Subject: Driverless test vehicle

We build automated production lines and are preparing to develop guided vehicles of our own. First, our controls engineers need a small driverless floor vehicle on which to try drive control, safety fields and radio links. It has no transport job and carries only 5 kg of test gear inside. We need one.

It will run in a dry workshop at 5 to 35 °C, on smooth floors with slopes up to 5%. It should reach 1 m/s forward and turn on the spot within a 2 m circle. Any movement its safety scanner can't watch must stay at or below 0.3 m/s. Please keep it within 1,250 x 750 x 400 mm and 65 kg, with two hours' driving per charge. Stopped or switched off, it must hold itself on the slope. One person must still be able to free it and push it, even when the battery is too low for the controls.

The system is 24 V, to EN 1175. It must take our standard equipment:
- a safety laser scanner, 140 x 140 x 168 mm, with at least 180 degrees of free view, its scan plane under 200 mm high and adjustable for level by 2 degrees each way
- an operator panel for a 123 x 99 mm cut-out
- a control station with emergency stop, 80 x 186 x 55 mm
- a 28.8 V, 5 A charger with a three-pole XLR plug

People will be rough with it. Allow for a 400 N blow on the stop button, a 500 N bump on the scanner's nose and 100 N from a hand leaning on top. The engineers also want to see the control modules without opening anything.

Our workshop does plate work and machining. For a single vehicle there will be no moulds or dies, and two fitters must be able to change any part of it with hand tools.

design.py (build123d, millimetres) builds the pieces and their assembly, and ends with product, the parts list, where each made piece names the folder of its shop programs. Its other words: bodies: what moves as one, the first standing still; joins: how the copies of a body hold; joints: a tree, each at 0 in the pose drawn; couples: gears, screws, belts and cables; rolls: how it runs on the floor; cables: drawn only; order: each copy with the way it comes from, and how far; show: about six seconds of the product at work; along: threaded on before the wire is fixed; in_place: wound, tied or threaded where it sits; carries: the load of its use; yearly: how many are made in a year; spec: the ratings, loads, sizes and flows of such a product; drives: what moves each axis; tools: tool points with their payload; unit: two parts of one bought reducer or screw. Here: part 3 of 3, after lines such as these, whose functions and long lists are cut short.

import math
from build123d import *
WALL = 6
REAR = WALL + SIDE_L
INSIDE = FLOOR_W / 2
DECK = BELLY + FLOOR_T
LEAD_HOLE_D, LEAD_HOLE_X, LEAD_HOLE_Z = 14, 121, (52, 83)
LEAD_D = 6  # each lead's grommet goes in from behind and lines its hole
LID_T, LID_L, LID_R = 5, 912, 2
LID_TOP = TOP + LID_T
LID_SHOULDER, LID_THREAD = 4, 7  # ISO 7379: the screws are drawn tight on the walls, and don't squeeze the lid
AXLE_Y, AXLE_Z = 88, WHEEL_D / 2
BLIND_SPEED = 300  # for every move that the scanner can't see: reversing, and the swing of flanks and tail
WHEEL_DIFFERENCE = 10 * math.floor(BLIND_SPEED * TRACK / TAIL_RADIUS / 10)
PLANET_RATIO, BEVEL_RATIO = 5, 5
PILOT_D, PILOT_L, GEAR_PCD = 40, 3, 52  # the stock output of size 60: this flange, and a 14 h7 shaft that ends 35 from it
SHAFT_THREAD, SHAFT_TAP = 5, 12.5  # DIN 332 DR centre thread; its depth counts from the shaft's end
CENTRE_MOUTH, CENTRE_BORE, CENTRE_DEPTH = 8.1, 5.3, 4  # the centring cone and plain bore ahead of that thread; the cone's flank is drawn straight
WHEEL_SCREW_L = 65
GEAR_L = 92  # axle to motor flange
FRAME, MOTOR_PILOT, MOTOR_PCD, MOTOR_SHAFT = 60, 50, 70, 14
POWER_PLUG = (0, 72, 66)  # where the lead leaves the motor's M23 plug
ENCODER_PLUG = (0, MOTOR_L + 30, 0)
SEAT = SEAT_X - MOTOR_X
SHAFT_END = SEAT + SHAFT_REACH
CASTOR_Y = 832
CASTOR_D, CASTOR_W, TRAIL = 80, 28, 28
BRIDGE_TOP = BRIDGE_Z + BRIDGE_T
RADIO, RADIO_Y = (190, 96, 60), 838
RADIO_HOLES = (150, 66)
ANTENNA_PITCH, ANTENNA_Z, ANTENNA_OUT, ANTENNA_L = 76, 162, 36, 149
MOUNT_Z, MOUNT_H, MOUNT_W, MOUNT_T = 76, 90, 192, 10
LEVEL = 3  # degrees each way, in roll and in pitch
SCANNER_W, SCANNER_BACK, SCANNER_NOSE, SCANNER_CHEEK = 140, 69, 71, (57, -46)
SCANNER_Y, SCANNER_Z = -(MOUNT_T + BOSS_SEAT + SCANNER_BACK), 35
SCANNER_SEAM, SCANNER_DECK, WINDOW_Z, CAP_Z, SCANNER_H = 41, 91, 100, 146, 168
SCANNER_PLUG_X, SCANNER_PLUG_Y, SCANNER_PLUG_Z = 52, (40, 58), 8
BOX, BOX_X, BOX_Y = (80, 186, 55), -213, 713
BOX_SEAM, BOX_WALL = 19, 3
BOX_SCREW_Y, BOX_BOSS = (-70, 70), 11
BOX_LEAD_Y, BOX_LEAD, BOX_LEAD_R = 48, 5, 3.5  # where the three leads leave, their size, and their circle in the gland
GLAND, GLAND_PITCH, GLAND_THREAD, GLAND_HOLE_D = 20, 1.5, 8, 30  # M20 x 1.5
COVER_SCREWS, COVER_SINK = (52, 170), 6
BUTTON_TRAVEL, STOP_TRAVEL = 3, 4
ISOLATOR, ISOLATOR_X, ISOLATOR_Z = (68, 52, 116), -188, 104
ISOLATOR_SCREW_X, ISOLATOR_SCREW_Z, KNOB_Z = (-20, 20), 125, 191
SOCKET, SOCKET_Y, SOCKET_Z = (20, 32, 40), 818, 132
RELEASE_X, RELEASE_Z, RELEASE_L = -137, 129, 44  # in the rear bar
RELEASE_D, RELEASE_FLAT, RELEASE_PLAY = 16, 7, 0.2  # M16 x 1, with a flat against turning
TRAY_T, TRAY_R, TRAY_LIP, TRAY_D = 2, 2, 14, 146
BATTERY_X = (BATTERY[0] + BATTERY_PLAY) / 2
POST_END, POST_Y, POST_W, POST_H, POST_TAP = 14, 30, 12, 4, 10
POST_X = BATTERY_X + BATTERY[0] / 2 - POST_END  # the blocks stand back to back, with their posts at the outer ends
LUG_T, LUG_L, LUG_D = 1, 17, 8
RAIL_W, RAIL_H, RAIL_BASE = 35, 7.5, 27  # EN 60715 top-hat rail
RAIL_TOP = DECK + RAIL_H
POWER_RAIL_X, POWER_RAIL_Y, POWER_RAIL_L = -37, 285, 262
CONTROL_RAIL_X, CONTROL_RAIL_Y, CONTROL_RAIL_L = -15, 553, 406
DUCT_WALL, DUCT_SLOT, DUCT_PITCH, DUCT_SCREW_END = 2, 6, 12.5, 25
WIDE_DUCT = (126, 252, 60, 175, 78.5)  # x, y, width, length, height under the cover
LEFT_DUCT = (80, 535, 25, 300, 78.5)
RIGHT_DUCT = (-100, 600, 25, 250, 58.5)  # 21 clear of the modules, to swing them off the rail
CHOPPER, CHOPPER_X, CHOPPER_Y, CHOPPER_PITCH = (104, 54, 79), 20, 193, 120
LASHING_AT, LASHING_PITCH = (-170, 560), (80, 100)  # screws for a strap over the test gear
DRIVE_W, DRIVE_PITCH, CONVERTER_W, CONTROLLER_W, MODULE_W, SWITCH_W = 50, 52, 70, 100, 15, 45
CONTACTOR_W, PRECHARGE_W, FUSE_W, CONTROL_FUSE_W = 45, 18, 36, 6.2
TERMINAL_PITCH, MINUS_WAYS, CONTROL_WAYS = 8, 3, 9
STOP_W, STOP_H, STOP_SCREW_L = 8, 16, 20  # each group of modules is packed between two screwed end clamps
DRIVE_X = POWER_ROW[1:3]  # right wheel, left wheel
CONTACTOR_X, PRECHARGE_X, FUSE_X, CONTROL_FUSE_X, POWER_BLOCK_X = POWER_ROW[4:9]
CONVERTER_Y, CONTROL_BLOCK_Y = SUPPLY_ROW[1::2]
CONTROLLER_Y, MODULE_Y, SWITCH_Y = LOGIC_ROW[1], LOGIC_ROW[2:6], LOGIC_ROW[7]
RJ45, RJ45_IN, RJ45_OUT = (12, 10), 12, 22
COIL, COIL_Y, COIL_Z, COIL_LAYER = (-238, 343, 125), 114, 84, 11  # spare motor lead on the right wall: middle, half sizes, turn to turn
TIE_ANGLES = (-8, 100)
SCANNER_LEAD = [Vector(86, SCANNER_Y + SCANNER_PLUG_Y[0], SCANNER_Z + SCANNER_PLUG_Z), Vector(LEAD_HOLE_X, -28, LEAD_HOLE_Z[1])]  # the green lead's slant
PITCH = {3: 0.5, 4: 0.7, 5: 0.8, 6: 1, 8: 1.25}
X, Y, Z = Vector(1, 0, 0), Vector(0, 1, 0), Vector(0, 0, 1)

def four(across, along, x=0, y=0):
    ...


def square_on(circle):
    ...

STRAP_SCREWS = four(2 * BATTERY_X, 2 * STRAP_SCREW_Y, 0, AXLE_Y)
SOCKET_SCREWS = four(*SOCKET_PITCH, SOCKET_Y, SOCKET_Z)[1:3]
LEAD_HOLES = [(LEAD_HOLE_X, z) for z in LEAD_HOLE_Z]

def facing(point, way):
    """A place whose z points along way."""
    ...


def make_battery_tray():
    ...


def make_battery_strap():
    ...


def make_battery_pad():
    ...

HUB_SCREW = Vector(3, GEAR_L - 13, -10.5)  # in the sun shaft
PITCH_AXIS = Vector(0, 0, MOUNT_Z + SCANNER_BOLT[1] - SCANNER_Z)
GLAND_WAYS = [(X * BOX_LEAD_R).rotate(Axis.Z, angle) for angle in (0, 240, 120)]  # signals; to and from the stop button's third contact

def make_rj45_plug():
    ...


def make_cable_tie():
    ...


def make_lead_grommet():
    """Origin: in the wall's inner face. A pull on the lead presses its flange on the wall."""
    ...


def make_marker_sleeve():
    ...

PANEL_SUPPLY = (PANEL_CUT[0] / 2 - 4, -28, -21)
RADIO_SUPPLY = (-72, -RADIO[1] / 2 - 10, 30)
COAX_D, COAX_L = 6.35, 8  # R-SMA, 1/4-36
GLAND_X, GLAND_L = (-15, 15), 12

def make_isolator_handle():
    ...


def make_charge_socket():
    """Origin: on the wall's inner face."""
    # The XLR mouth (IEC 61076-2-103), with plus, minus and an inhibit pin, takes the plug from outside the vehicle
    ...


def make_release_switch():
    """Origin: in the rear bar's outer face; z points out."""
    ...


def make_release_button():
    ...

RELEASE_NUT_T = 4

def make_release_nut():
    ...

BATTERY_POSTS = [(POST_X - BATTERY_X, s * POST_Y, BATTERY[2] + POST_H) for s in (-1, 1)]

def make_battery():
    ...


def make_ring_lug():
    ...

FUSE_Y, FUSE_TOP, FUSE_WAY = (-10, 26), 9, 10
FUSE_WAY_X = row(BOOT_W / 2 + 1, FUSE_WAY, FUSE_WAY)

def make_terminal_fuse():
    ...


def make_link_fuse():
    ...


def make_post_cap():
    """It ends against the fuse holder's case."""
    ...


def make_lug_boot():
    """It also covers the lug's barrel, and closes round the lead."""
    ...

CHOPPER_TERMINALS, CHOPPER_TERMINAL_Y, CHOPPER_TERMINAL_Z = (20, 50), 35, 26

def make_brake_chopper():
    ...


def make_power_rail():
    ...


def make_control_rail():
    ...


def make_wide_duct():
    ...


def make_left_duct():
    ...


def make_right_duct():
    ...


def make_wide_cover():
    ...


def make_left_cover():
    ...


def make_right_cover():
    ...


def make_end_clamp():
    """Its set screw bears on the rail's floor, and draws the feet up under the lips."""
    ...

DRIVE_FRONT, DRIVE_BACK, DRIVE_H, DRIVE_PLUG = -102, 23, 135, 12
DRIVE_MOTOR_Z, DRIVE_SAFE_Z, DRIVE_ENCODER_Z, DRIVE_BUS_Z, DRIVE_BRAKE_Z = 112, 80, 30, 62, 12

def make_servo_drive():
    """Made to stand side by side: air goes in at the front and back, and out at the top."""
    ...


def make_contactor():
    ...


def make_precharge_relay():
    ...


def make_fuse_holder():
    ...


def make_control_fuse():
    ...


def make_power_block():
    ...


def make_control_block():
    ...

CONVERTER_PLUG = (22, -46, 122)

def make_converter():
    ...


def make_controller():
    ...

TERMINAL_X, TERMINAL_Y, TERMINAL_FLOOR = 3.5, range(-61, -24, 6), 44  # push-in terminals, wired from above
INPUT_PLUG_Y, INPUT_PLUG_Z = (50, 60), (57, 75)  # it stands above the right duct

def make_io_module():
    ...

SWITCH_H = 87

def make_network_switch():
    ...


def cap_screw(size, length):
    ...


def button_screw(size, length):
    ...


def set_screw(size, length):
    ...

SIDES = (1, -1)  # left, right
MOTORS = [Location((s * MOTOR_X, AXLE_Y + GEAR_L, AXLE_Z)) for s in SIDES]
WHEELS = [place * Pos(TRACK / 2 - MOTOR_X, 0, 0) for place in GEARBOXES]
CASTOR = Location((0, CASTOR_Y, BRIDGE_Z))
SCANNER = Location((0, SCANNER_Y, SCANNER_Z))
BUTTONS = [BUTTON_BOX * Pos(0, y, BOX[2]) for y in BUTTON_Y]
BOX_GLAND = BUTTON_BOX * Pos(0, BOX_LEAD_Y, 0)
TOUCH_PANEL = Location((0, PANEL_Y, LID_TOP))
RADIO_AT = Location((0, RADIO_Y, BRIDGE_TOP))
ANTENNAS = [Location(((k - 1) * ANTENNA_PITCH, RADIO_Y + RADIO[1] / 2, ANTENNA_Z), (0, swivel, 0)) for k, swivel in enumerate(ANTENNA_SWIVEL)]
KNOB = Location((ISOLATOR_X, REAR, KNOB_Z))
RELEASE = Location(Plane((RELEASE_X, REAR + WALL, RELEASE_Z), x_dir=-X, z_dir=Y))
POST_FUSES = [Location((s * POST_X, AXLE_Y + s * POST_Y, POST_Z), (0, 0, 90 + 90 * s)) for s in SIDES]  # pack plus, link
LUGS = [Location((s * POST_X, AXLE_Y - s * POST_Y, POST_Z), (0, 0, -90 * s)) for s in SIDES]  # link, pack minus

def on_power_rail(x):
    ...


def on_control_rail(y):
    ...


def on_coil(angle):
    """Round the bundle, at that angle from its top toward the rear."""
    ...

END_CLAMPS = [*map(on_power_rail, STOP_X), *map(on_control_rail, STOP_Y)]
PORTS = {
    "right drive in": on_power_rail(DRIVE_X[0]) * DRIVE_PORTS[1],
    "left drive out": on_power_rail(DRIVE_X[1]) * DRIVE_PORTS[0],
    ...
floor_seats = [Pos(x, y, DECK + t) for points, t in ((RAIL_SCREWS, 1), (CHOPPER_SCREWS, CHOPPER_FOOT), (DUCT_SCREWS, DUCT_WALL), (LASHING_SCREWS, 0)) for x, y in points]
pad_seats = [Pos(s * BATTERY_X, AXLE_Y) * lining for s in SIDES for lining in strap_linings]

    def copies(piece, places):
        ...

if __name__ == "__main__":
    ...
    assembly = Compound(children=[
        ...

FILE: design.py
        KNOB * make_isolator_handle(),  # Isolator handle-1
        Location((-INSIDE, SOCKET_Y, SOCKET_Z)) * make_charge_socket(),  # Charge socket-1
        *copies(cap_screw(3, 25), [facing((SOCKET[0] - INSIDE, y, z), X) for y, z in SOCKET_SCREWS]),  # Socket screw
        RELEASE * make_release_switch(),  # Release switch-1
        RELEASE * make_release_button(),  # Release button-1
        RELEASE * Pos(0, 0, -WALL - RELEASE_NUT_T) * make_release_nut(),  # Release nut-1

        Location((0, AXLE_Y, DECK)) * make_battery_tray(),  # Battery tray-1
        *copies(make_battery(), [Location((s * BATTERY_X, AXLE_Y, DECK + TRAY_T), (0, 0, 90 - 90 * s)) for s in SIDES]),  # Battery
        *copies(make_battery_pad(), pad_seats),  # Battery pad
        *copies(make_battery_strap(), [Location((s * BATTERY_X, AXLE_Y, DECK + TRAY_T), (0, 0, 90)) for s in SIDES]),  # Battery strap
        *copies(cap_screw(5, 12), [Pos(x, y, DECK + 2 * TRAY_T) for x, y in STRAP_SCREWS]),  # Strap screw
        POST_FUSES[0] * make_terminal_fuse(),  # Terminal fuse-1
        POST_FUSES[1] * make_link_fuse(),  # Link fuse-1
        *copies(make_ring_lug(), LUGS),  # Ring lug
        *copies(cap_screw(5, 8), [eye * Pos(0, 0, LUG_T) for eye in POST_FUSES + LUGS]),  # Terminal screw
        *copies(make_post_cap(), POST_FUSES),  # Post cap
        *copies(make_lug_boot(), LUGS),  # Lug boot
        Location((CHOPPER_X, CHOPPER_Y, DECK)) * make_brake_chopper(),  # Brake chopper-1
        Location((POWER_RAIL_X, POWER_RAIL_Y, DECK)) * make_power_rail(),  # Power rail-1
        Location((CONTROL_RAIL_X, CONTROL_RAIL_Y, DECK), (0, 0, 90)) * make_control_rail(),  # Control rail-1
        Location((*WIDE_DUCT[:2], DECK)) * make_wide_duct(),  # Wide duct-1
        Location((*LEFT_DUCT[:2], DECK)) * make_left_duct(),  # Left duct-1
        Location((*RIGHT_DUCT[:2], DECK)) * make_right_duct(),  # Right duct-1
        Location((*WIDE_DUCT[:2], DECK + WIDE_DUCT[4])) * make_wide_cover(),  # Wide cover-1
        Location((*LEFT_DUCT[:2], DECK + LEFT_DUCT[4])) * make_left_cover(),  # Left cover-1
        Location((*RIGHT_DUCT[:2], DECK + RIGHT_DUCT[4])) * make_right_cover(),  # Right cover-1
        *copies(button_screw(4, 8), floor_seats),  # Floor screw
        *copies(make_end_clamp(), END_CLAMPS),  # End clamp
        *copies(set_screw(3, STOP_SCREW_L), [c * Pos(0, 0, STOP_SCREW_L + 1 - RAIL_H) for c in END_CLAMPS]),  # End screw
        *copies(make_servo_drive(), map(on_power_rail, DRIVE_X)),  # Servo drive
        on_power_rail(CONTACTOR_X) * make_contactor(),  # Contactor-1
        on_power_rail(PRECHARGE_X) * make_precharge_relay(),  # Precharge relay-1
        on_power_rail(FUSE_X) * make_fuse_holder(),  # Fuse holder-1
        on_power_rail(CONTROL_FUSE_X) * make_control_fuse(),  # Control fuse-1
        on_power_rail(POWER_BLOCK_X) * make_power_block(),  # Power block-1
        on_control_rail(CONTROL_BLOCK_Y) * make_control_block(),  # Control block-1
        on_control_rail(CONVERTER_Y) * make_converter(),  # Converter-1
        on_control_rail(CONTROLLER_Y) * make_controller(),  # Controller-1
        *copies(make_io_module(), map(on_control_rail, MODULE_Y)),  # Safety module
        on_control_rail(SWITCH_Y) * make_network_switch(),  # Network switch-1
        *copies(make_rj45_plug(), PORTS.values()),  # Network plug
        *copies(make_lead_grommet(), [facing((x, WALL, z), Y) for x, z in LEAD_HOLES]),  # Lead grommet
        *copies(make_cable_tie(), map(on_coil, TIE_ANGLES)),  # Cable tie
        facing(SCANNER_LEAD[0] * 0.6 + SCANNER_LEAD[1] * 0.4, SCANNER_LEAD[1] - SCANNER_LEAD[0]) * make_marker_sleeve(),  # Marker sleeve-1
    ])


# ================================================================ the product
def named(piece, first, last=None):
    return [f"{piece}-{k}" for k in range(first, (last or first) + 1)]


def made(piece, material, finish):
    return {piece: {"folder": piece.lower().replace(" ", "_"), "material": material, "finish": finish}}


def unit(name, parts):
    """The parts of one bought unit: finish, material and grams of each."""
    return {piece: {"bought": name, "finish": finish, "material": material, "grams": grams} for piece, (finish, material, grams) in parts.items()}


def thread(size, start, way, depth, male=False, pitch=None):
    return {"male": male, "d": size, "pitch": pitch or PITCH[size], "from": list(start), "to": list(Vector(start) + way * depth)}


SHEET = "aluminium 5052-H32"
BAR_STOCK, STEEL, PLASTIC = "aluminium 6061-T6", "steel C45", "PC-ABS V0"
CASE, DUCT_GREY = "#45464d plastic", "#a3a09d plastic"
pieces = {
    **made("Floor plate", SHEET, "aluminium"),
    **made("Front wall", SHEET, "aluminium"),
    **made("Left wall", SHEET, "aluminium"),
    **made("Right wall", SHEET, "aluminium"),
    **made("Rear bar", SHEET, "aluminium"),
    **made("Castor plate", SHEET, "aluminium"),
    **made("Button bracket", SHEET, "aluminium"),
    **made("Box spacer", SHEET, "aluminium"),
    **made("Battery tray", SHEET, "aluminium"),
    **made("Battery strap", SHEET, "aluminium"),
    **made("Castor block", BAR_STOCK, "aluminium"),
    **made("Gearbox bracket", BAR_STOCK, "aluminium"),
    **made("Scanner plate", BAR_STOCK, "black anodised"),
    **made("Scanner cradle", BAR_STOCK, "black anodised"),
    **made("Hub adapter", "stainless steel 303", "stainless steel"),
    **made("End washer", "stainless steel 303", "stainless steel"),
    **made("Lid", "PC", "clear"),
    **made("Left label", "PET", "white plastic"),
    **made("Right label", "PET", "white plastic"),
    **made("Battery pad", "foam", "black rubber"),
    **unit("drive wheel 160 x 50, polyurethane on cast iron, bore 25 H7 with keyway", {
        "Wheel centre": ("#96959a paint", "cast iron", 2090), "Wheel tread": ("#2b6a5c plastic", "TPU", 450)}),
    **unit("right-angle planetary gearbox, size 60, 25:1, 24 N m, 900 N radial, IP54, keyed shaft 14 x 30", {
        "Gearbox housing": ("dark grey paint", BAR_STOCK, 740), "Output shaft": ("steel", STEEL, 310), "Shaft key": ("steel", STEEL, 5), "Output bearing": ("steel", STEEL, 65),
        "Shaft seal": ("black rubber", "rubber NBR", 4), "Planet carrier": ("steel", STEEL, 180), "Carrier bearing": ("steel", STEEL, 22), "Sun shaft": ("steel", STEEL, 80)}),
    **unit("brushless servo motor 24 V 125 W, 0.4 N m, 3000 rpm, with 24 V spring brake 0.5 N m, Hall sensors and encoder 4096", {
        "Motor housing": ("#77787c paint", BAR_STOCK, 480), "Motor stator": ("copper", STEEL, 600), "Motor rotor": ("steel", STEEL, 400), "Front bearing": ("steel", STEEL, 45),
        "Rear bearing": ("steel", STEEL, 19), "Motor brake": ("blackened steel", STEEL, 280), "Motor encoder": ("black plastic", PLASTIC, 30)}),
    **unit("parallel key DIN 6885 A 8 x 7 x 32", {"Key": ("steel", STEEL, 13)}),
    **unit("swivel castor 80 x 28 with double ball race, plate 100 x 85, 120 kg", {
        "Castor base": ("zinc steel", "mild steel S235", 300), "Castor fork": ("zinc steel", "mild steel S235", 290), "Castor wheel": ("grey plastic", "PA6", 130)}),
    **unit("safety laser scanner 24 V 17 W, 270 degrees, PROFIsafe, with connection unit and mounting adapter", {
        "Scanner base": ("#2e2f33 paint", "zinc", 900), "Scanner body": ("#e6c51e paint", "zinc", 1450), "Scanner fascia": ("#b4b4ba paint", BAR_STOCK, 10),
        "Scanner display": ("#1e2528 plastic", "PC", 5), "Scanner lamp": ("#3cf0a8 plastic", "PC", 0.2), "Scanner hood": ("#38393e plastic", "PC", 90),
        "Scanner window": ("#0e0e10 plastic", "PC", 60), "Scanner cap": ("#404147 plastic", "PC", 150), "Scanner plug": ("#eedc3c plastic", "PC", 2),
        "Mirror motor": ("steel", STEEL, 110), "Scanner mirror": ("chrome", BAR_STOCK, 60)}),
    **unit("saddle washer 6.4 x 12 for the scanner's mounting adapter", {"Saddle washer": ("zinc steel", "mild steel S235", 1.2)}),
    **unit("control station 24 V, four places, with three push buttons and an emergency stop with three break contacts", {
        "Box base": ("#1d1f29 plastic", "PC", 130), "Box cover": ("#d8d7d8 plastic", "PC", 120),
        "Legend holder": ("black plastic", "PC", 2), "Legend card": ("white plastic", "PC", 0.5), "Button ring": ("#c4c4c8 plastic", "PC", 25),
        "White button": ("#eef4ff plastic", "PC", 3), "Green button": ("#1f8a60 plastic", "PC", 3), "Red button": ("#a8242e plastic", "PC", 3),
        "Stop base": ("black plastic", "PC", 35), "Stop collar": ("#e6c51e plastic", "PC", 8), "Stop button": ("#c8362f plastic", "PC", 18)}),
    **unit("cable gland M20 x 1.5 with a sealing insert for three 5 mm leads", {"Cable gland": ("grey plastic", "PA6", 11)}),
    **unit("split cord grip grommet for 6 mm cable in a 14 mm hole", {"Lead grommet": ("black rubber", "rubber EPDM", 1.5)}),
    **unit("cable tie 4 mm", {"Cable tie": ("black plastic", "PA6", 0.5)}),
    **unit("marker sleeve for 6 mm cable", {"Marker sleeve": ("white plastic", "PVC", 0.4)}),
    **unit("touch panel 4 inch, 24 V 3 W, four keys", {
        "Touch panel": ("#8d8e94 plastic", PLASTIC, 300), "Panel keypad": ("#7890a6 plastic", "PET", 10), "Panel screen": ("#5c6078 plastic", "glass", 50)}),
    **unit("panel mounting clip", {"Panel clamp": ("black plastic", "PA6-GF30", 3)}),
    **unit("industrial WLAN client 24 V 10 W, three R-SMA ports", {"Radio": (CASE, BAR_STOCK, 1100)}),
    **unit("swivel rod antenna 2.4 / 5 GHz, R-SMA", {"Antenna": ("black plastic", "TPE", 20)}),
    **unit("enclosed battery isolator switch 63 A", {
        "Isolator": ("#77797e plastic", "PC V0", 330), "Isolator shield": ("#e8bf3c plastic", "PC V0", 35), "Isolator handle": ("red plastic", "PC V0", 20)}),
    **unit("panel charge socket XLR, three poles with inhibit pin, 24 V 16 A", {"Charge socket": ("#a8322e plastic", "PC V0", 35)}),
    **unit("momentary push button 16 mm with spring return and guard collar, 24 V 3 A, one make and one break contact", {
        "Release switch": ("black plastic", "PA6-GF30", 15), "Release button": ("black plastic", "PA6-GF30", 2)}),
    **unit("panel nut M16 x 1", {"Release nut": ("nickel", "brass C360", 4)}),
    **unit("sealed lead battery 12 V 15 Ah, M5 insert terminals", {"Battery": ("#26272b plastic", "ABS", 4300)}),
    **unit("battery terminal fuse holder 32 V, with 40 A main and 7.5 A charge fuse", {"Terminal fuse": ("#26272b plastic", "PBT-GF30 V0", 45)}),
    **unit("battery terminal fuse holder 32 V, with 40 A fuse", {"Link fuse": ("#26272b plastic", "PBT-GF30 V0", 25)}),
    **unit("push-on insulating cap for an M5 post", {"Post cap": ("red rubber", "rubber EPDM", 3)}),
    **unit("push-on insulating boot for an M5 post with ring lug", {"Lug boot": ("black rubber", "rubber EPDM", 5)}),
    **unit("ring lug M5 for 2.5 to 6 mm2", {"Ring lug": ("tin", "copper", 3)}),
    **unit("brake chopper 24 V 50 W, in a finned case", {"Brake chopper": ("#3c3b3f paint", BAR_STOCK, 600)}),
    **unit("top-hat rail EN 60715 35 x 7.5 x 262", {"Power rail": ("zinc steel", "galvanised steel DX51D", 95)}),
    **unit("top-hat rail EN 60715 35 x 7.5 x 406", {"Control rail": ("zinc steel", "galvanised steel DX51D", 150)}),
    **unit("screw end clamp for 35 mm rail, 8 wide", {"End clamp": ("#8f9092 plastic", "PA6 V0", 8)}),
    **unit("slotted wiring duct 60 x 80 x 175", {"Wide duct": (DUCT_GREY, "PVC", 80)}),
    **unit("slotted wiring duct 25 x 80 x 300", {"Left duct": (DUCT_GREY, "PVC", 105)}),
    **unit("slotted wiring duct 25 x 60 x 250", {"Right duct": (DUCT_GREY, "PVC", 70)}),
    **unit("clip-on duct cover 60 x 175", {"Wide cover": (DUCT_GREY, "PVC", 27)}),
    **unit("clip-on duct cover 25 x 300", {"Left cover": (DUCT_GREY, "PVC", 24)}),
    **unit("clip-on duct cover 25 x 250", {"Right cover": (DUCT_GREY, "PVC", 20)}),
    **unit("servo drive module 24 V, 10 A rated, 20 A peak, with brake output, brake release input, safe torque off and safely limited speed", {"Servo drive": (CASE, PLASTIC, 450)}),
    **unit("DC contactor 24 V 40 A, four poles with paralleling links and two mirror contacts", {"Contactor": ("#b9bab6 plastic", PLASTIC, 300)}),
    **unit("precharge relay 24 V with 100 ohm resistor", {"Precharge relay": ("#b9bab6 plastic", PLASTIC, 70)}),
    **unit("fuse holder 32 V 50 A, three poles bridged at the inlet, with 15 A blade fuses", {"Fuse holder": ("#d2d2ce plastic", PLASTIC, 130)}),
    **unit("fuse terminal with 10 A blade fuse", {"Control fuse": ("#26272b plastic", "PA6 V0", 18)}),
    **unit("distribution terminal block 6 mm2, 41 A, one pole", {"Power block": ("#8f9092 plastic", "PA6 V0", 50)}),
    **unit("distribution terminal block 24 V 10 A, nine ways for plus and minus", {"Control block": ("#8f9092 plastic", "PA6 V0", 120)}),
    **unit("DC/DC converter 24 V to 24 V 5 A, with overload protection and cut-off at 21 V", {"Converter": ("#57555b plastic", PLASTIC, 750)}),
    **unit(f"fail-safe logic controller 24 V 6 W, with safe limits of {BLIND_SPEED} mm/s in reverse and {WHEEL_DIFFERENCE} mm/s between left and right", {"Controller": (CASE, PLASTIC, 380)}),
    **unit("fail-safe input and output module 24 V 1 W, on its base", {"Safety module": (CASE, PLASTIC, 70)}),
    **unit("Ethernet switch, eight ports, 24 V 3 W", {"Network switch": ("#38393f plastic", PLASTIC, 200)}),
    **unit("field-wired RJ45 plug with latch clip and boot", {"Network plug": ("#bdb9b6 plastic", "PC", 4)}),

    **unit("shoulder screw ISO 7379, shoulder 4 x 5, M3", {"Lid screw": ("stainless steel", "stainless steel 304", 1.7)}),
    **{piece: {"bought": name, "finish": "zinc steel"} for piece, name in {
        "Wall screw": "ISO4762 M4x16", "Wall washer": "ISO7089 M4", "Dowel": "ISO2338 5x16", "Pivot dowel": "ISO2338 8x16", "Foot screw": "ISO10642 M6x16",
        "Gearbox screw": "ISO4762 M5x20", "Motor screw": "ISO4762 M4x16", "Wheel screw": f"ISO10642 M{SHAFT_THREAD}x{WHEEL_SCREW_L}", "Block screw": "ISO10642 M8x25", "Bridge washer": "ISO7089 M8",
        "Bridge screw": "ISO4762 M8x25", "Castor screw": "ISO4762 M8x12", "Radio screw": "ISO4762 M4x16", "Mount washer": "ISO7089 M6", "Mount screw": "ISO4762 M6x16",
        "Cradle washer": "ISO7089 M5", "Cradle screw": "ISO4762 M5x16", "Scanner bolt": "ISO4762 M6x20", "Bracket screw": "ISO4762 M4x8", "Clamp screw": "ISO4026 M4x16",
        "Box screw": "ISO4762 M4x16", "Cover screw": "ISO4762 M4x40", "Hub screw": "ISO4762 M3x10", "Socket screw": "ISO4762 M3x25", "Strap screw": "ISO4762 M5x12", "Floor screw": "ISO7380 M4x8",
        "Terminal screw": "ISO4762 M5x8", "End screw": "ISO4026 M3x20"}.items()},
}
for piece, threads in {
    "Gearbox housing": [thread(5, (SEAT, u, v), -X, 10) for u, v in square_on(GEAR_PCD)] + [thread(4, (u, GEAR_L, v), -Y, 11) for u, v in square_on(MOTOR_PCD)],
    "Sun shaft": [thread(3, HUB_SCREW - X * 4, -X, 8)],
    "Output shaft": [thread(SHAFT_THREAD, (SHAFT_END - CENTRE_DEPTH, 0, 0), -X, SHAFT_TAP - CENTRE_DEPTH)],
    "Radio": [thread(4, (x, y, 0), Z, 10) for x, y in four(*RADIO_HOLES)]
    + [thread(COAX_D, (k * ANTENNA_PITCH, RADIO[1] / 2, ANTENNA_Z - BRIDGE_TOP), Y, COAX_L, True, 0.706) for k in (-1, 0, 1)],
    "Antenna": [thread(COAX_D, (0, 0, 0), Y, COAX_L + 1, False, 0.706)],
    "Box base": [thread(4, (0, y, 0), Z, BOX_BOSS) for y in BOX_SCREW_Y] + [thread(4, (x, y, BOX_SEAM), -Z, 14) for x, y in four(*COVER_SCREWS)]
    + [thread(GLAND, (0, BOX_LEAD_Y, 0), Z, 6, pitch=GLAND_PITCH)],
    "Cable gland": [thread(GLAND, (0, 0, 0), Z, GLAND_THREAD, True, GLAND_PITCH)],
    "Isolator": [thread(4, (x, 0, ISOLATOR_SCREW_Z - ISOLATOR_Z), -Y, 12) for x in ISOLATOR_SCREW_X],
    "Panel clamp": [thread(4, (0, 6, -4), Z, 8)],
    "Lid screw": [thread(3, (0, 0, -LID_T), -Z, LID_THREAD, True)],
    "End clamp": [thread(3, (0, 0, 0), Z, STOP_H)],
    "Battery": [thread(5, post, -Z, POST_TAP) for post in BATTERY_POSTS],
    "Release switch": [thread(RELEASE_D, (0, 0, 0), -Z, RELEASE_L, True, 1)],
    "Release nut": [thread(RELEASE_D, (0, 0, 0), Z, RELEASE_NUT_T, pitch=1)],
}.items():
    pieces[piece]["threads"] = threads


def lead(d, finish, *corners, bend=None, on=()):
    """A cable from corner to corner; each corner is rounded to "bend", or as widely as there is room. "on": the bodies of its first stations."""
    points = [Vector(c) for c in corners]
    ways = [(b - a).normalized() for a, b in zip(points, points[1:])]
    turns = [0, *(math.tan(math.radians(u.get_angle(v)) / 2) for u, v in zip(ways, ways[1:])), 0]
    room = [(b - a).length / (s + t or 1) for a, b, s, t in zip(points, points[1:], turns, turns[1:])]
    stations = [(points[0], ways[0])]
    for k in range(1, len(ways)):
        back = turns[k] * min(bend or 3.4 * d, room[k - 1], room[k])
        stations += [(points[k] - ways[k - 1] * back, ways[k - 1]), (points[k] + ways[k] * back, ways[k])]
    stations.append((points[-1], ways[-1]))
    kept = [s for s, following in zip(stations[1:], stations[2:]) if (s[0] - following[0]).length > d / 2 and (s[0] - points[0]).length > d / 2]
    bodies = [*on, *["body"] * len(stations)]
    return {"d": d, "finish": finish, "through": [[body, [round(v, 2) for v in p], [round(v, 4) for v in way]] for body, (p, way) in zip(bodies, [stations[0], *kept, stations[-1]])]}


def hank(middle, across, along, drift, steps):
    """The corners of a coil of spare cable, ten a turn; it drifts by that much in all."""
    return [Vector(middle) + Vector(across) * math.cos(k * math.pi / 5) + Vector(along) * math.sin(k * math.pi / 5) + Vector(drift) * (k / steps) for k in range(steps + 1)]


def coil_turn(off_wall, inward, steps=9):
    """One turn of the spare motor lead, so many layers off the wall and inward."""
    return hank(Vector(COIL) + X * off_wall * COIL_LAYER, Z * (COIL_Z - inward * COIL_LAYER), Y * (COIL_Y - inward * COIL_LAYER), (0, 0, 0), steps)


def straight_out(place, length):
    """Where a lead leaves its plug, and a corner straight ahead."""
    return [place.position, (place * Pos(0, 0, length)).position]


def patch(port, length=20):
    return straight_out(PORTS[port] * Pos(0, 0, RJ45_OUT), length)


def motor_end(k, plug, way, length):
    return straight_out(MOTORS[k] * facing(plug, way), length)


def drive_end(k, x, z, way, length):
    face = DRIVE_BACK + DRIVE_PLUG if way.Y > 0 else DRIVE_FRONT - DRIVE_PLUG
    return straight_out(on_power_rail(DRIVE_X[k]) * facing((x, face, z), way), length)


def power_end(x, y, z, length):
    """On a module of the power rail, y from the rail's middle."""
    return straight_out(facing((x, POWER_RAIL_Y + y, z), Y * math.copysign(1, y)), length)


def power_top(x, y, shoulder, z):
    """Straight up from a terminal of the power rail, to the height z."""
    return [(x, POWER_RAIL_Y + y, RAIL_TOP + shoulder), (x, POWER_RAIL_Y + y, z)]


def control_end(k, side, z, length=18):
    return straight_out(facing((CONTROL_RAIL_X + side * 28, CONTROL_BLOCK_Y + (k - 4) * TERMINAL_PITCH, z), X * side), length)


def lug_end(k, length):
    return straight_out(LUGS[k] * facing((LUG_L, 0, LUG_D / 2), X), length)


def fuse_end(k, way, length):
    return straight_out(POST_FUSES[k] * facing((FUSE_WAY_X[way], FUSE_Y[0], LUG_D / 2), -Y), length)


def box_end(k, z):
    """From the stop button's contacts down through the gland, to the height z."""
    x, y, _ = BOX_GLAND.position + GLAND_WAYS[k]
    return [(x, y, LID_TOP + BOX[2] - 40), (x, y, z)]


def release_end(x, y, length):
    return straight_out(RELEASE * facing((x, y, -RELEASE_L), -Z), length)


def slot(run, k):
    return run[1] + k * DUCT_PITCH


def right_run(z):
    """From behind the power rail round the converter and through the right duct."""
    return [(RIGHT_DUCT[0], CROSSING_Y, z), (RIGHT_DUCT[0], 740, z)]


def left_run(x, z, wide_x):
    """From the wide duct across the gap into the left one."""
    return [(wide_x, 345, z), (x, 374, z)]


def from_module(k, side, x, y):
    """Up from a safety module's outermost terminal, through a slot, to its lane in the left duct."""
    terminal = (on_control_rail(MODULE_Y[k]) * Pos(side * TERMINAL_X, TERMINAL_Y[0], TERMINAL_FLOOR)).position
    return [terminal, (terminal.X, terminal.Y, SIGNAL_Z), (x, y, SIGNAL_Z)]


def to_input(y, z):
    """From the right duct's rear mouth through the slot at y, and up into a safety module's plug."""
    plug = CONTROL_RAIL_X - sum(INPUT_PLUG_Y) / 2
    return [(OUTER_LANE, 740, z), (OUTER_LANE, y, z), (plug, y, z), (plug, y, RAIL_TOP + INPUT_PLUG_Z[0])]


ORANGE, GREEN, GREY, RED, BLUE = "#e2693c plastic", "#62b048 plastic", "#b9b5b4 plastic", "#b8302c plastic", "#3f62b0 plastic"
FREE_LOOP = 70
BEHIND_BATTERY, CROSSING_Y, SIGNAL_Z = 158, 345, 101  # lanes
OUTER_LANE = RIGHT_DUCT[0] - 7
GLANDS = [(ISOLATOR_X + x, REAR - ISOLATOR[1] / 2) for x in GLAND_X]
SOCKET_ENDS = [facing((SOCKET[0] / 2 - INSIDE, SOCKET_Y + y, SOCKET_Z - SOCKET[2] / 2), -Z) for y in (-11, -3, 9)]  # minus, plus, inhibit
SCANNER_ENDS = [SCANNER * facing((SCANNER_PLUG_X, y, SCANNER_PLUG_Z), X) for y in SCANNER_PLUG_Y]
CONVERTER_ENDS = [on_control_rail(CONVERTER_Y) * facing((CONVERTER_PLUG[0] + x, *CONVERTER_PLUG[1:]), -Y) for x in (-6, 0, 6)]
CONVERTER_SIDE = CONTROL_RAIL_X + 54
MINUS_X = [POWER_BLOCK_X + k * TERMINAL_PITCH for k in (-1, 0, 1)]
POLE_X = [FUSE_X + k * FUSE_W / 3 for k in (-1, 0, 1)]  # left drive, right drive, chopper
CHOPPER_ENDS = [facing((x, CHOPPER_Y + CHOPPER_TERMINAL_Y, DECK + CHOPPER_TERMINAL_Z), Y) for x in (POLE_X[2], MINUS_X[0])]

# Supply rails; single wires are 6 mm2 (41 A) at 5 across, 2.5 mm2 (24 A) at 3.5 and 1.5 mm2 (17 A) at 3, and each lies behind a fuse that it bears.
#   Battery, 24 V, 14 A rated and 34 A peak: two 12 V blocks in series, isolator, contactor; 6 mm2. Each block has a 40 A fuse on its plus post, one of them in the link.
#   Neither pole is tied to the frame (EN 1175); only cases and screens are earthed to it, through the rails.
#   Charge, 28.8 V, 5 A: plus reaches the pack through a 7.5 A fuse on its post, in a sheathed lead, as it stays live; minus goes to the minus block; 2.5 mm2.
#   Brake release, 0.8 A, all in series: isolator, control fuse, the contactor's second mirror contact, the stop button's third break contact, the release button; 1.5 mm2, sheathed.
#   It branches off ahead of the converter, so a flat vehicle can still be pushed. The brake coils return by the drives' minus.
#   With a dead pack, the link fuse is pulled, and a portable 24 V battery feeds the vehicle through the charge socket; its plug's inhibit pin bars any start.
#   Drive bus, 24 V, 34 A peak: behind the contactor. Each drive (17 A peak) and the chopper has a 15 A fuse and a pair of its own; 2.5 mm2.
#   Precharge, 0.24 A for a second: from behind the control fuse, through relay and resistor, into the left drive's branch.
#   Control, 24 V, 2.5 A of 5 A: 10 A fuse, converter, terminal block; from there two-core leads feed controller, switch, radio, panel and scanner.
#   The safety modules take supply and data from the controller by the plugs in their bases, which are not drawn
# Loads and inputs
#   Each motor (7 A, 17 A peak) and its brake (0.4 A): its servo drive, by the orange lead. Each encoder: the same drive, by the green lead.
#   Stop button (two channels) and push buttons: safety module 4. Scanner: the controller, by its safe telegram on the green network lead.
#   The charger's inhibit pin: safety module 1. The release button's break contact: safety module 3. With the plug in, or that button held or stuck, nothing can start.
#   The contactor's first mirror contact: safety module 1. If it hasn't closed after a stop, the reset is refused.
#   Safety module 1 holds the contactor, 2 the precharge relay, 3 the drives' safe torque off: a stop drops all three, and the brakes close.
#   The release button's make contact feeds both drives' brake release inputs while it is held; the vehicle is then pushed with 30 N. Stop button and isolator each cut this feed.
#   Pressed in travel, it orders a braked stop, and its feed stays dead until the wheels stand and the contactor has dropped.
#   Each lead from a module has its return in the same sheath; that of module 3 also brings the drives their logic supply.
#   The scanner's leads are open-ended M12 cordsets: they pass the front wall bare, and the RJ45 plug is wired on afterwards.
# Safe speeds: the drives check encoder against Hall sensors, and send speed and direction over the network. The controller picks the scanner's field by them, and stops the vehicle if
#   the wheels' signed speeds differ by more than WHEEL_DIFFERENCE, 0.19 m/s: spin, pivot or curve, it then turns at 0.33 rad/s, and swings the tail's corners at 0.29 m/s;
#   or, in reverse, their mean plus TAIL_RADIUS / TRACK times their difference passes BLIND_SPEED, 0.3 m/s.
cables = [
    # battery rail
    lead(5, RED, *fuse_end(1, 0, 30), *lug_end(0, 23)[::-1]),
    lead(5, RED, *fuse_end(0, 1, 22), (116, 150, 66), (116, 245, 66), (116, 300, 43.5), (116, CROSSING_Y, 43.5), *right_run(43.5),
         (-136, 768, 43.5), (-136, GLANDS[0][1], 43.5), (*GLANDS[0], 50), (*GLANDS[0], ISOLATOR_Z - GLAND_L)),
    lead(5, RED, *power_end(CONTACTOR_X - 11, 29, 59, 31), *right_run(59), (-136, 768, 59), (-136, GLANDS[1][1], 59), (*GLANDS[1], 62), (*GLANDS[1], ISOLATOR_Z - GLAND_L)),
    lead(5, BLUE, *lug_end(1, 23), (-POST_X, BEHIND_BATTERY, 54), (116, BEHIND_BATTERY, 54), (116, slot(WIDE_DUCT, -2), 54), *power_end(MINUS_X[2], -28, 54, 30)[::-1]),
    # charge socket
    lead(7, GREY, *fuse_end(0, 0, 24), (130, 152, 77), (130, 245, 77), (130, 300, 51), (130, CROSSING_Y, 51), *right_run(51), (-200, 790, 54), *straight_out(SOCKET_ENDS[1], 48)[::-1]),
    lead(3.5, BLUE, *power_end(MINUS_X[1], 28, 43.5, 25), (OUTER_LANE, 338, 43.5), (OUTER_LANE, 737, 43.5), (-203, 784, 52), *straight_out(SOCKET_ENDS[0], 48)[::-1]),
    lead(4, BLUE, *straight_out(SOCKET_ENDS[2], 26), (-150, 822, 86), (-150, 772, 89), (OUTER_LANE, 740, 89), (OUTER_LANE, 684, 89), (OUTER_LANE, 660, 80), *to_input(slot(RIGHT_DUCT, 3), 80)[1:]),
    # brake release
    lead(3, RED, *power_end(CONTROL_FUSE_X, -28, 52, 20), *power_end(CONTACTOR_X, -29, 52, 19)[::-1]),
    lead(BOX_LEAD, GREY, *power_end(CONTACTOR_X, 29, 67, 25), (OUTER_LANE, 339, 67), (OUTER_LANE, 380, 59), (OUTER_LANE, 742, 59), *box_end(1, 62)[::-1]),
    lead(BOX_LEAD, GREY, *box_end(2, RELEASE_Z - 2.5), *release_end(4.5, -2.5, 42)[::-1]),
    lead(5, GREY, *release_end(-4.5, -2.5, 50), (RELEASE_X + 4.5, 798, 67), (RELEASE_X + 4.5, 762, 67), (-106, 740, 67), (-106, 420, 67), *drive_end(0, 2, DRIVE_BRAKE_Z, Y, 45)[::-1]),
    lead(4, GREY, *drive_end(0, 12, DRIVE_BRAKE_Z, Y, 14), *drive_end(1, -12, DRIVE_BRAKE_Z, Y, 14)[::-1]),
    lead(4, GREY, *release_end(0, 4, 66), (RELEASE_X, 782, 75), *to_input(slot(RIGHT_DUCT, 6), 75)),
    # drive bus
    lead(5, RED, *power_top(CONTACTOR_X + 16.5, -23, 53, 116), *power_top(POLE_X[1], -31, 44, 116)[::-1]),
    *[lead(3.5, RED, *power_top(POLE_X[k], 32, 44, z), *power_top(DRIVE_X[1 - k] + 12, 32, DRIVE_BUS_Z + 7, z)[::-1]) for k, z in enumerate((123, 127))],
    *[lead(3.5, BLUE, *power_top(MINUS_X[k], 12, 38, z), (0, POWER_RAIL_Y + 26, z), *power_top(DRIVE_X[1 - k] + 4, 26, DRIVE_BUS_Z + 7, z)[::-1]) for k, z in enumerate((123, 127))],
    lead(3.5, RED, *power_top(POLE_X[2], 27, 44, 116), (POLE_X[2], 239, 116), *straight_out(CHOPPER_ENDS[0], 11)[::-1]),
    lead(3.5, BLUE, CHOPPER_ENDS[1].position, (MINUS_X[0], POWER_RAIL_Y - 28, DECK + CHOPPER_TERMINAL_Z)),
    lead(3, RED, *power_end(CONTROL_FUSE_X, -28, 77, 25), *power_end(PRECHARGE_X, -40, 77, 13)[::-1]),
    lead(3.5, RED, *power_end(PRECHARGE_X - 4, 40, 72, 11), *power_end(POLE_X[0] + 3, 40, 72, 11)[::-1]),
    # motors with their brakes, and encoders
    lead(10, ORANGE, *motor_end(0, POWER_PLUG, -Y, 26), (166, 172, 163), (222, 122, 168), (200, 48, 160), *drive_end(1, 0, DRIVE_MOTOR_Z, -Y, 118)[::-1], bend=FREE_LOOP),
    lead(10, ORANGE, *motor_end(1, POWER_PLUG, -Y, 70), (-236, 178, 198), (-238, 262, 206), (-238, 343, 206), *coil_turn(0, 0)[1:], *coil_turn(0, 1), *coil_turn(1, 1), *coil_turn(1, 0, 4),
         (-227, 350, 42), (-227, 232, 48), (-227, 190, 142), (-227, 85, 150), *drive_end(0, 0, DRIVE_MOTOR_Z, -Y, 86)[::-1], bend=FREE_LOOP),
    lead(7, GREEN, *motor_end(0, ENCODER_PLUG, Y, 22), (232, 408, 88), *hank((174, 448, 100), (63, 0, -14), (0, 74, 0), (0, 0, -44), 55)[1:], (112, 352, 84),
         *drive_end(1, 0, DRIVE_ENCODER_Z, Y, 30)[::-1], bend=FREE_LOOP),
    lead(7, GREEN, *motor_end(1, ENCODER_PLUG, Y, 30), *drive_end(0, 0, DRIVE_ENCODER_Z, Y, 70)[::-1], bend=FREE_LOOP),
    # control rail; the converter's green wire earths its case through the terminal block's foot
    lead(5, RED, *power_end(CONTACTOR_X + 11, 29, 62, 24), *power_end(CONTROL_FUSE_X, 28, 62, 25)[::-1]),
    lead(3, RED, *power_end(CONTROL_FUSE_X, -28, 68, 17.5), (105, slot(WIDE_DUCT, -1), 68), (105, 366, 68), (CONVERTER_SIDE, 366, 68)),
    lead(3, BLUE, *power_end(MINUS_X[2], 28, 73, 59), (CONVERTER_SIDE, 372, 73)),
    *[lead(3, finish, *straight_out(end, 24 + 3 * k), *control_end(k, 1, 60 + 6 * k, 40)[::-1], bend=22) for k, (end, finish) in enumerate(zip(CONVERTER_ENDS, (RED, BLUE, GREEN)))],
    lead(4, GREY, *control_end(8, 1, 62, 22), (35, CONTROLLER_Y - CONTROLLER_W / 2, 62)),
    lead(4, GREY, *control_end(7, 1, 52), (86, slot(LEFT_DUCT, -3), 52), (86, SWITCH_Y, 52), (86, SWITCH_Y, RAIL_TOP + SWITCH_H + 5), (CONTROL_RAIL_X + 53, SWITCH_Y, RAIL_TOP + SWITCH_H + 5)),
    lead(4, GREY, *control_end(6, 1, 45), (52, slot(LEFT_DUCT, -4), 57), (86, slot(LEFT_DUCT, -4), 57), (86, slot(LEFT_DUCT, -3), 57), (86, 720, 57), (150, 716, 64), (196, 690, 130), (196, 610, 200),
         *straight_out(TOUCH_PANEL * facing(PANEL_SUPPLY, X), 105)[::-1], bend=FREE_LOOP),  # slack to lift the lid
    lead(4, GREY, *control_end(1, -1, 67, 51), (-94, 742, 67), *straight_out(RADIO_AT * facing(RADIO_SUPPLY, -Y), 38)[::-1]),
    lead(LEAD_D, GREY, *straight_out(SCANNER_ENDS[1], 40), (LEAD_HOLE_X, -31, LEAD_HOLE_Z[0]), (LEAD_HOLE_X, 30, LEAD_HOLE_Z[0]), (163, 30, 116), (163, 140, 116), (141, 162, 88), (140, 260, 88),
         (140, 358, 59), (55, 360, 58), *control_end(4, 1, 56, 42)[::-1], on=["scanner pitch"]),
    lead(2, GREY, (10, SCANNER_Y, SCANNER_Z + SCANNER_DECK - 40), (10, SCANNER_Y, SCANNER_Z + SCANNER_DECK - 16), on=["scanner pitch"] * 2),  # mirror motor
    # stop circuit
    lead(BOX_LEAD, GREY, *box_end(0, 82), *to_input(slot(RIGHT_DUCT, 7), 82)),
    lead(3.5, BLUE, *from_module(0, -1, 76, 634), (76, 380, SIGNAL_Z), (76, 335, 94), *power_end(CONTACTOR_X + 11, 29, 94, 21)[::-1]),  # coil
    lead(3.5, BLUE, *from_module(0, 1, 80, 649), (80, 340, SIGNAL_Z), *power_end(CONTACTOR_X - 11, 29, 94, 26)[::-1]),  # mirror contact
    lead(3.5, BLUE, *from_module(1, 1, 84, 660), (84, 375, SIGNAL_Z), (84, 342, 88), *power_end(PRECHARGE_X, 40, 83, 14)[::-1]),
    lead(4, GREY, *from_module(2, 1, 88.2, 672), *left_run(88.2, SIGNAL_Z, 110)[::-1], (110, 156, SIGNAL_Z), (80, 163, 124), (-30, 163, 124), *drive_end(1, 7, DRIVE_SAFE_Z, -Y, 17)[::-1]),
    lead(4, GREY, *drive_end(1, -7, DRIVE_SAFE_Z, -Y, 17), *drive_end(0, 7, DRIVE_SAFE_Z, -Y, 17)[::-1]),
    # network
    *[lead(1.8, "black plastic", a.position + Y * COAX_L, a.position + Y * ANTENNA_OUT) for a in ANTENNAS],  # coaxial, inside each swivel
    lead(LEAD_D, GREEN, SCANNER_ENDS[0].position, *SCANNER_LEAD, (LEAD_HOLE_X, 30, LEAD_HOLE_Z[1]), (163, 30, 125), (163, 146, 125), (140, 172, 109), (122, 215, 109),
         *left_run(78, 109, 122), (78, 708, 109), (56, 712, 190), *patch("switch 2", 37)[::-1], on=["scanner pitch"]),
    lead(5, GREY, *patch("right drive in", 18), *patch("left drive out", 18)[::-1]),
    lead(5, GREY, *patch("left drive in", 20), (-100, 351, 116), (-100, 452, 110), (-30, 462, 125), (10, 500, 165), (72, 528, 186), (155, 555, 175), (160, 640, 175), (110, 730, 180),
         *patch("switch 3", 28)[::-1], bend=FREE_LOOP),
    lead(5, GREY, *patch("switch 1", 22), (-60, 655, 166), (-38, 598, 163), (32, 570, 165), (100, 556, 158), (118, 470, 160), *patch("panel", 58)[::-1], bend=FREE_LOOP),
    lead(5, GREY, *patch("controller 1", 26), (62, 600, 138), (92, 690, 165), *patch("switch 4", 19)[::-1], bend=FREE_LOOP),
    lead(5, GREY, *patch("controller 2", 22), (60, 524, 125), (105, 518, 128), (164, 542, 130), (160, 610, 130), (115, 690, 144), *patch("radio", 42)[::-1], bend=FREE_LOOP),
]

HANDS = {"left": 1, "right": 2}
PUSH_BUTTONS = {"reset": "White button-1", "start": "Green button-1", "halt": "Red button-1"}
POWER_MODULES = named("Servo drive", 1, 2) + ["Contactor-1", "Precharge relay-1", "Fuse holder-1", "Control fuse-1", "Power block-1"]
CONTROL_MODULES = ["Converter-1", "Control block-1", "Controller-1", *named("Safety module", 1, 4), "Network switch-1"]
SCANNER_PARTS = [f"Scanner {p}-1" for p in ("base", "body", "fascia", "display", "hood", "window", "cap", "plug")] + named("Scanner lamp", 1, 6) + ["Mirror motor-1"]
POSTS = {4: ("Ring lug-2", "Lug boot-2"), 1: ("Terminal fuse-1", "Post cap-1"), 3: ("Ring lug-1", "Lug boot-1"), 2: ("Link fuse-1", "Post cap-2")}  # by screw, in the order of wiring
PLUGGED_INTO = ["Servo drive-1", "Servo drive-2", "Servo drive-2", "Controller-1", "Controller-1", "Radio-1", *["Network switch-1"] * 4, "Touch panel-1"]


def put(copies, way=Z, travel=60):
    return {"put": [copies] if isinstance(copies, str) else copies, "from": list(way), "travel": travel}


def group(name, *steps):
    return {"group": name, "steps": list(steps)}


def wall_screws(first, last, way):
    return [put(named("Wall washer", first, last), way, 10), put(named("Wall screw", first, last), way, 25)]


def drive_unit(hand, k):
    out = X * SIDES[k - 1]
    gearbox = [f"{p}-{k}" for p in ("Gearbox housing", "Output shaft", "Shaft key", "Shaft seal", "Planet carrier", "Carrier bearing", "Sun shaft")] + named("Output bearing", 2 * k - 1, 2 * k)
    motor = [f"{p}-{k}" for p in ("Motor housing", "Motor stator", "Motor rotor", "Front bearing", "Rear bearing", "Motor brake", "Motor encoder")]
    return [
        group(f"{hand} drive", {"put": [f"Gearbox bracket-{k}"]}, put(gearbox, -out, 130), put(named("Gearbox screw", 4 * k - 3, 4 * k), out, 30),
              put(motor, Y, 40), put(named("Motor screw", 4 * k - 3, 4 * k), Y, 170), put(f"Hub screw-{k}", Z, 45)),
        put(f"@{hand} drive"),
        put(named("Foot screw", 4 * k - 3, 4 * k), -Z, 20),
    ]


def wheel_steps(k):
    out = X * SIDES[k - 1]
    return [put(f"Hub adapter-{k}", out, 40), put(f"Key-{k}", Z * SIDES[k - 1], 10), put([f"Wheel centre-{k}", f"Wheel tread-{k}"], out), put(f"End washer-{k}", out, 10), put(f"Wheel screw-{k}", out, WHEEL_SCREW_L + 5)]


def lined_strap(k):
    top, front, rear = named("Battery pad", 3 * k - 2, 3 * k)
    return group(f"strap {k}", {"put": [f"Battery strap-{k}"]}, put(top, -Z, 100), put(front, -Z, 100), put(rear, -Z, 100))


def end_clamp(k):
    return [put(f"End clamp-{k}", Z, 150), put(f"End screw-{k}", Z, 25)]


def clipped(modules):
    return [put(copy, Z, 150) for copy in modules]


def hinge(name, at, axis, on="body", **more):
    return {"name": name, "type": "hinge", "on": on, "moves": name, "at": list(at), "axis": list(axis), **more}


def slide(name, place, travel, **more):
    return {"name": name, "type": "slide", "on": "body", "moves": name, "at": list(place.position), "axis": list(-Plane(place).z_dir), "range": [0, travel], **more}


product = {
    "name": "Prototype differential-drive guided vehicle",
    "yearly": 1,
    "pieces": pieces,
    "bodies": {
        "body": ["Floor plate-1"],
        **{f"{hand} wheel": [f"{p}-{k}" for p in ("Output shaft", "Shaft key", "Hub adapter", "Key", "Wheel centre", "Wheel tread", "End washer", "Wheel screw")] for hand, k in HANDS.items()},
        **{f"{hand} carrier": [f"Planet carrier-{k}"] for hand, k in HANDS.items()},
        **{f"{hand} rotor": [f"Motor rotor-{k}", f"Sun shaft-{k}", f"Hub screw-{k}"] for hand, k in HANDS.items()},
        "castor swivel": ["Castor fork-1"],
        "castor wheel": ["Castor wheel-1"],
        "scanner roll": ["Scanner cradle-1", *named("Saddle washer", 1, 2), *named("Scanner bolt", 1, 2)],
        "scanner pitch": SCANNER_PARTS,
        "mirror": ["Scanner mirror-1"],
        "emergency stop": ["Stop button-1"],
        **{name: [copy] for name, copy in PUSH_BUTTONS.items()},
        "isolator": ["Isolator handle-1"],
        "brake release": ["Release button-1"],
    },
    # Screws into metal are set with medium threadlocker, above all the two wheel screws; the lid's go in dry, as it would craze the lid, and lock on their shoulders.
    "joins": [
        *[[dowel, "Floor plate-1", "press"] for dowel in named("Dowel", 1, 4)],
        ["Pivot dowel-1", "Scanner plate-1", "press"],
        *[[grommet, "Front wall-1", "press"] for grommet in named("Lead grommet", 1, 2)],
        *[[cover, f"Terminal screw-{k}", "press"] for k, (_, cover) in POSTS.items()],
        *[[f"{side} label-1", f"{side} wall-1", "glue"] for side in ("Left", "Right")],
        *[[pad, f"Battery strap-{k}", "glue"] for k in (1, 2) for pad in named("Battery pad", 3 * k - 2, 3 * k)],
        *[[f"Panel {layer}-1", "Touch panel-1", "glue"] for layer in ("keypad", "screen")],
        *[[f"Sun shaft-{k}", f"Motor rotor-{k}", "clamp"] for k in (1, 2)],
        *[[copy, "Power rail-1", "snap"] for copy in POWER_MODULES + named("End clamp", 1, 3)],
        *[[copy, "Control rail-1", "snap"] for copy in CONTROL_MODULES + named("End clamp", 4, 9)],
        *[[f"{which} cover-1", f"{which} duct-1", "snap"] for which in ("Wide", "Left", "Right")],
        *[[f"Network plug-{k + 1}", copy, "snap"] for k, copy in enumerate(PLUGGED_INTO)],
    ],
    "joints": [
        *[hinge(f"{hand} wheel", WHEELS[k - 1].position, X) for hand, k in HANDS.items()],
        *[hinge(f"{hand} {part}", MOTORS[k - 1].position, Y) for hand, k in HANDS.items() for part in ("carrier", "rotor")],
        hinge("castor swivel", CASTOR.position, Z),
        hinge("castor wheel", (0, CASTOR_Y + TRAIL, CASTOR_D / 2), X, on="castor swivel"),
        hinge("scanner roll", (0, -MOUNT_T, MOUNT_Z), Y, range=[-LEVEL, LEVEL], holds_by=["Cradle washer-1", "Scanner cradle-1"]),
        hinge("scanner pitch", SCANNER.position + PITCH_AXIS, X, on="scanner roll", range=[-LEVEL, LEVEL], holds_by=["Saddle washer-1", "Scanner base-1"]),
        hinge("mirror", SCANNER.position + Z * SCANNER_DECK, Z, on="scanner pitch"),  # the scanner's own motor spins it, 25 turns a second; no drive of the vehicle
        slide("emergency stop", BUTTONS[3], STOP_TRAVEL, holds_by=["Stop button-1", "Stop base-1"]),
        *[slide(name, BUTTONS[k], BUTTON_TRAVEL, holds_by=[copy, f"Button ring-{k + 1}"]) for k, (name, copy) in enumerate(PUSH_BUTTONS.items())],
        hinge("isolator", KNOB.position, Y, range=[0, 90], holds_by=["Isolator handle-1", "Isolator-1"]),
        slide("brake release", RELEASE, BUTTON_TRAVEL, holds_by="hand"),  # it has no catch: the brakes close when the thumb leaves it
    ],
    "couples": [
        *[{"follows": f"{hand} carrier", "drive": f"{hand} wheel", "ratio": BEVEL_RATIO * SIDES[k - 1], "between": [f"Planet carrier-{k}", f"Output shaft-{k}"], "unit": True} for hand, k in HANDS.items()],
        *[{"follows": f"{hand} rotor", "drive": f"{hand} carrier", "ratio": PLANET_RATIO, "between": [f"Sun shaft-{k}", f"Planet carrier-{k}"], "unit": True} for hand, k in HANDS.items()],
    ],
    # 0.4 N m rated and 0.95 N m peak at the motor, through 25:1 at 85%; 3000 rpm gives 1 m/s.
    "drives": [
        *[{"joint": f"{hand} wheel", "by": [f"Motor stator-{k}", f"Motor rotor-{k}"], "rated": 8.5, "peak": 20, "speed": 720, "brake": True} for hand, k in HANDS.items()],
    ],
    "rolls": {"along": [0, -1, 0], "wheels": [["left wheel", "Wheel tread-1"], ["right wheel", "Wheel tread-2"], ["castor wheel", "Castor wheel-1"]]},
    "tools": [{"on": "Floor plate-1", "at": [*LASHING_AT, DECK], "payload_kg": 5}],
    "carries": [{"on": ["Floor plate-1"], "newtons": 50}],
    "cables": cables,
    "order": [
        {"put": ["Floor plate-1"]},
        put(named("Dowel", 1, 4), Z, 20),
        put(["Power rail-1", "Control rail-1", "Brake chopper-1"], Z, 100),
        put(named("Floor screw", 1, 7), Z, 100),
        *end_clamp(1),  # it lies under the right motor
        *drive_unit("left", 1),
        *drive_unit("right", 2),
        put(named("Castor block", 1, 2)),
        put(named("Block screw", 1, 4), -Z, 30),
        group("bridge", {"put": ["Castor plate-1"]}, put("Radio-1"), put(named("Radio screw", 1, 4), -Z, 20), put(["Castor base-1", "Castor fork-1", "Castor wheel-1"], -Z),
              put(named("Castor screw", 1, 4), -Z, 20)),
        put("@bridge", Z, 130),
        put(named("Bridge washer", 1, 4), Z, 10),
        put(named("Bridge screw", 1, 4), Z, 30),
        *clipped(POWER_MODULES[:2]), *end_clamp(2), *clipped(POWER_MODULES[2:]), *end_clamp(3),
        *end_clamp(4), *clipped(CONTROL_MODULES[:1]), *end_clamp(5), *clipped(CONTROL_MODULES[1:2]), *end_clamp(6),
        *end_clamp(7), *clipped(CONTROL_MODULES[2:7]), *end_clamp(8), *clipped(CONTROL_MODULES[7:]), *end_clamp(9),
        put(["Wide duct-1", "Left duct-1", "Right duct-1"], Z, 100),
        put(named("Floor screw", 8, 17), Z, 100),  # the last four wait in their threads for the test gear's strap
        put("Battery tray-1", Z, 150),
        *[put(copy, Z, 150) for copy in named("Battery", 1, 2)],
        *[step for k in (1, 2) for step in (lined_strap(k), put(f"@strap {k}", Z, 150))],
        put(named("Strap screw", 1, 4), Z, 150),
        put("Left wall-1", X),
        *wall_screws(11, 16, X),
        put("Left label-1", X, 10),
        group("button box", {"put": ["Box base-1", "Box cover-1", *named("Legend holder", 1, 3), *named("Legend card", 1, 3), *named("Button ring", 1, 3),
                                     *PUSH_BUTTONS.values(), "Stop base-1", "Stop collar-1", "Stop button-1"]}, put("Cable gland-1", -Z, 15), put(named("Cover screw", 1, 4))),
        group("controls", {"put": ["Button bracket-1"]}, put("Box spacer-1"), put("@button box"), put(named("Box screw", 1, 2), -Z, 15)),
        group("right side", {"put": ["Right wall-1"]}, put("@controls"), put(named("Bracket screw", 1, 4), X, 12), put("Charge socket-1", X), put(named("Socket screw", 1, 2), X, 30)),
        put("@right side", -X, 100),
        *wall_screws(17, 22, -X),
        put("Right label-1", -X, 10),
        group("mount", {"put": ["Scanner plate-1"]}, put("Pivot dowel-1", -Y, 20)),
        group("front", {"put": ["Front wall-1"]}, put(named("Lead grommet", 1, 2), Y, 10), put("@mount", -Y), put(named("Mount washer", 1, 4), Y, 10), put(named("Mount screw", 1, 4), Y, 20)),
        put("@front", -Y),
        *wall_screws(1, 10, -Y),
        group("tail", {"put": ["Rear bar-1"]}, put(["Release switch-1", "Release button-1"], Y), put("Release nut-1", -Y),
              put(["Isolator-1", "Isolator shield-1", "Isolator handle-1"], Z, 130), *wall_screws(29, 30, Y)),
        put("@tail", Y, 80),
        *wall_screws(23, 28, Y),
        *wheel_steps(1),
        *wheel_steps(2),
        put("Scanner cradle-1", -Y),
        put(named("Cradle washer", 1, 4), -Y, 15),
        put(named("Cradle screw", 1, 4), -Y, 25),
        put([*SCANNER_PARTS, "Scanner mirror-1"], -Y),
        put(named("Saddle washer", 1, 2), -Y, 15),
        put(named("Scanner bolt", 1, 2), -Y, 40),
        put(named("Antenna", 1, 3), Y, 20),
        *[{"put": [f"Network plug-{k + 1}"], "path": [list(Plane(port).z_dir * (RJ45_IN + 2)), [0, 0, 150]]} for k, port in reversed(list(enumerate(PORTS.values()))[:-1])],
        {"put": named("Cable tie", 1, 2), "in_place": "tied"},
        {"put": ["Marker sleeve-1"], "in_place": "threaded"},
        put(["Wide cover-1", "Left cover-1", "Right cover-1"], Z, 20),
        # One post is bare at a time: each keeps its transport cap until it is wired. The link closes the pack last, and is opened first.
        *[put(copy, Z, 100) for k, (eye, cover) in POSTS.items() for copy in (eye, f"Terminal screw-{k}", cover)],
        group("top", {"put": ["Lid-1"]}, put(["Touch panel-1", "Panel keypad-1", "Panel screen-1"]), put(["Panel clamp-1", "Panel clamp-3"], -Y, 10), put(["Panel clamp-2", "Panel clamp-4"], Y, 10),
              put(named("Clamp screw", 1, 4), -Z, 20), put(f"Network plug-{len(PORTS)}", X, 20)),
        put("@top", Z, 150),
        put(named("Lid screw", 1, 7), Z, 20),
    ],
    "show": [
        {"move": {"start": BUTTON_TRAVEL}, "seconds": 0.3},
        {"move": {"start": 0}, "seconds": 0.3},
        {"move": {"roll": 560, "mirror": 720}, "seconds": 1.5},
        {"move": {"roll": 460, "castor swivel": 180, "mirror": 1080}, "seconds": 0.8},
        {"move": {"roll": 0, "mirror": 2160}, "seconds": 2.6},
        {"move": {"emergency stop": STOP_TRAVEL}, "seconds": 0.5},
    ],
    "spec": {
        "grams": 55000,
        "volts": 24,
        "loads": [
            *[{"joint": f"{hand} wheel", "newton_metres": 20} for hand in HANDS],
            {"on": "Box cover-1", "newtons": 400, "way": [0, 0, -1], "at": list(BUTTONS[3].position)},  # a blow on the stop button
            {"on": "Scanner base-1", "newtons": 500, "way": [0, 1, 0], "at": [0, SCANNER_Y - SCANNER_NOSE, MOUNT_Z]},  # a bump on the nose
            {"on": "Lid-1", "newtons": 100, "way": [0, 0, -1], "at": [0, LID_L / 2, LID_TOP]},  # a hand; the lid is no load deck
        ],
    },
}
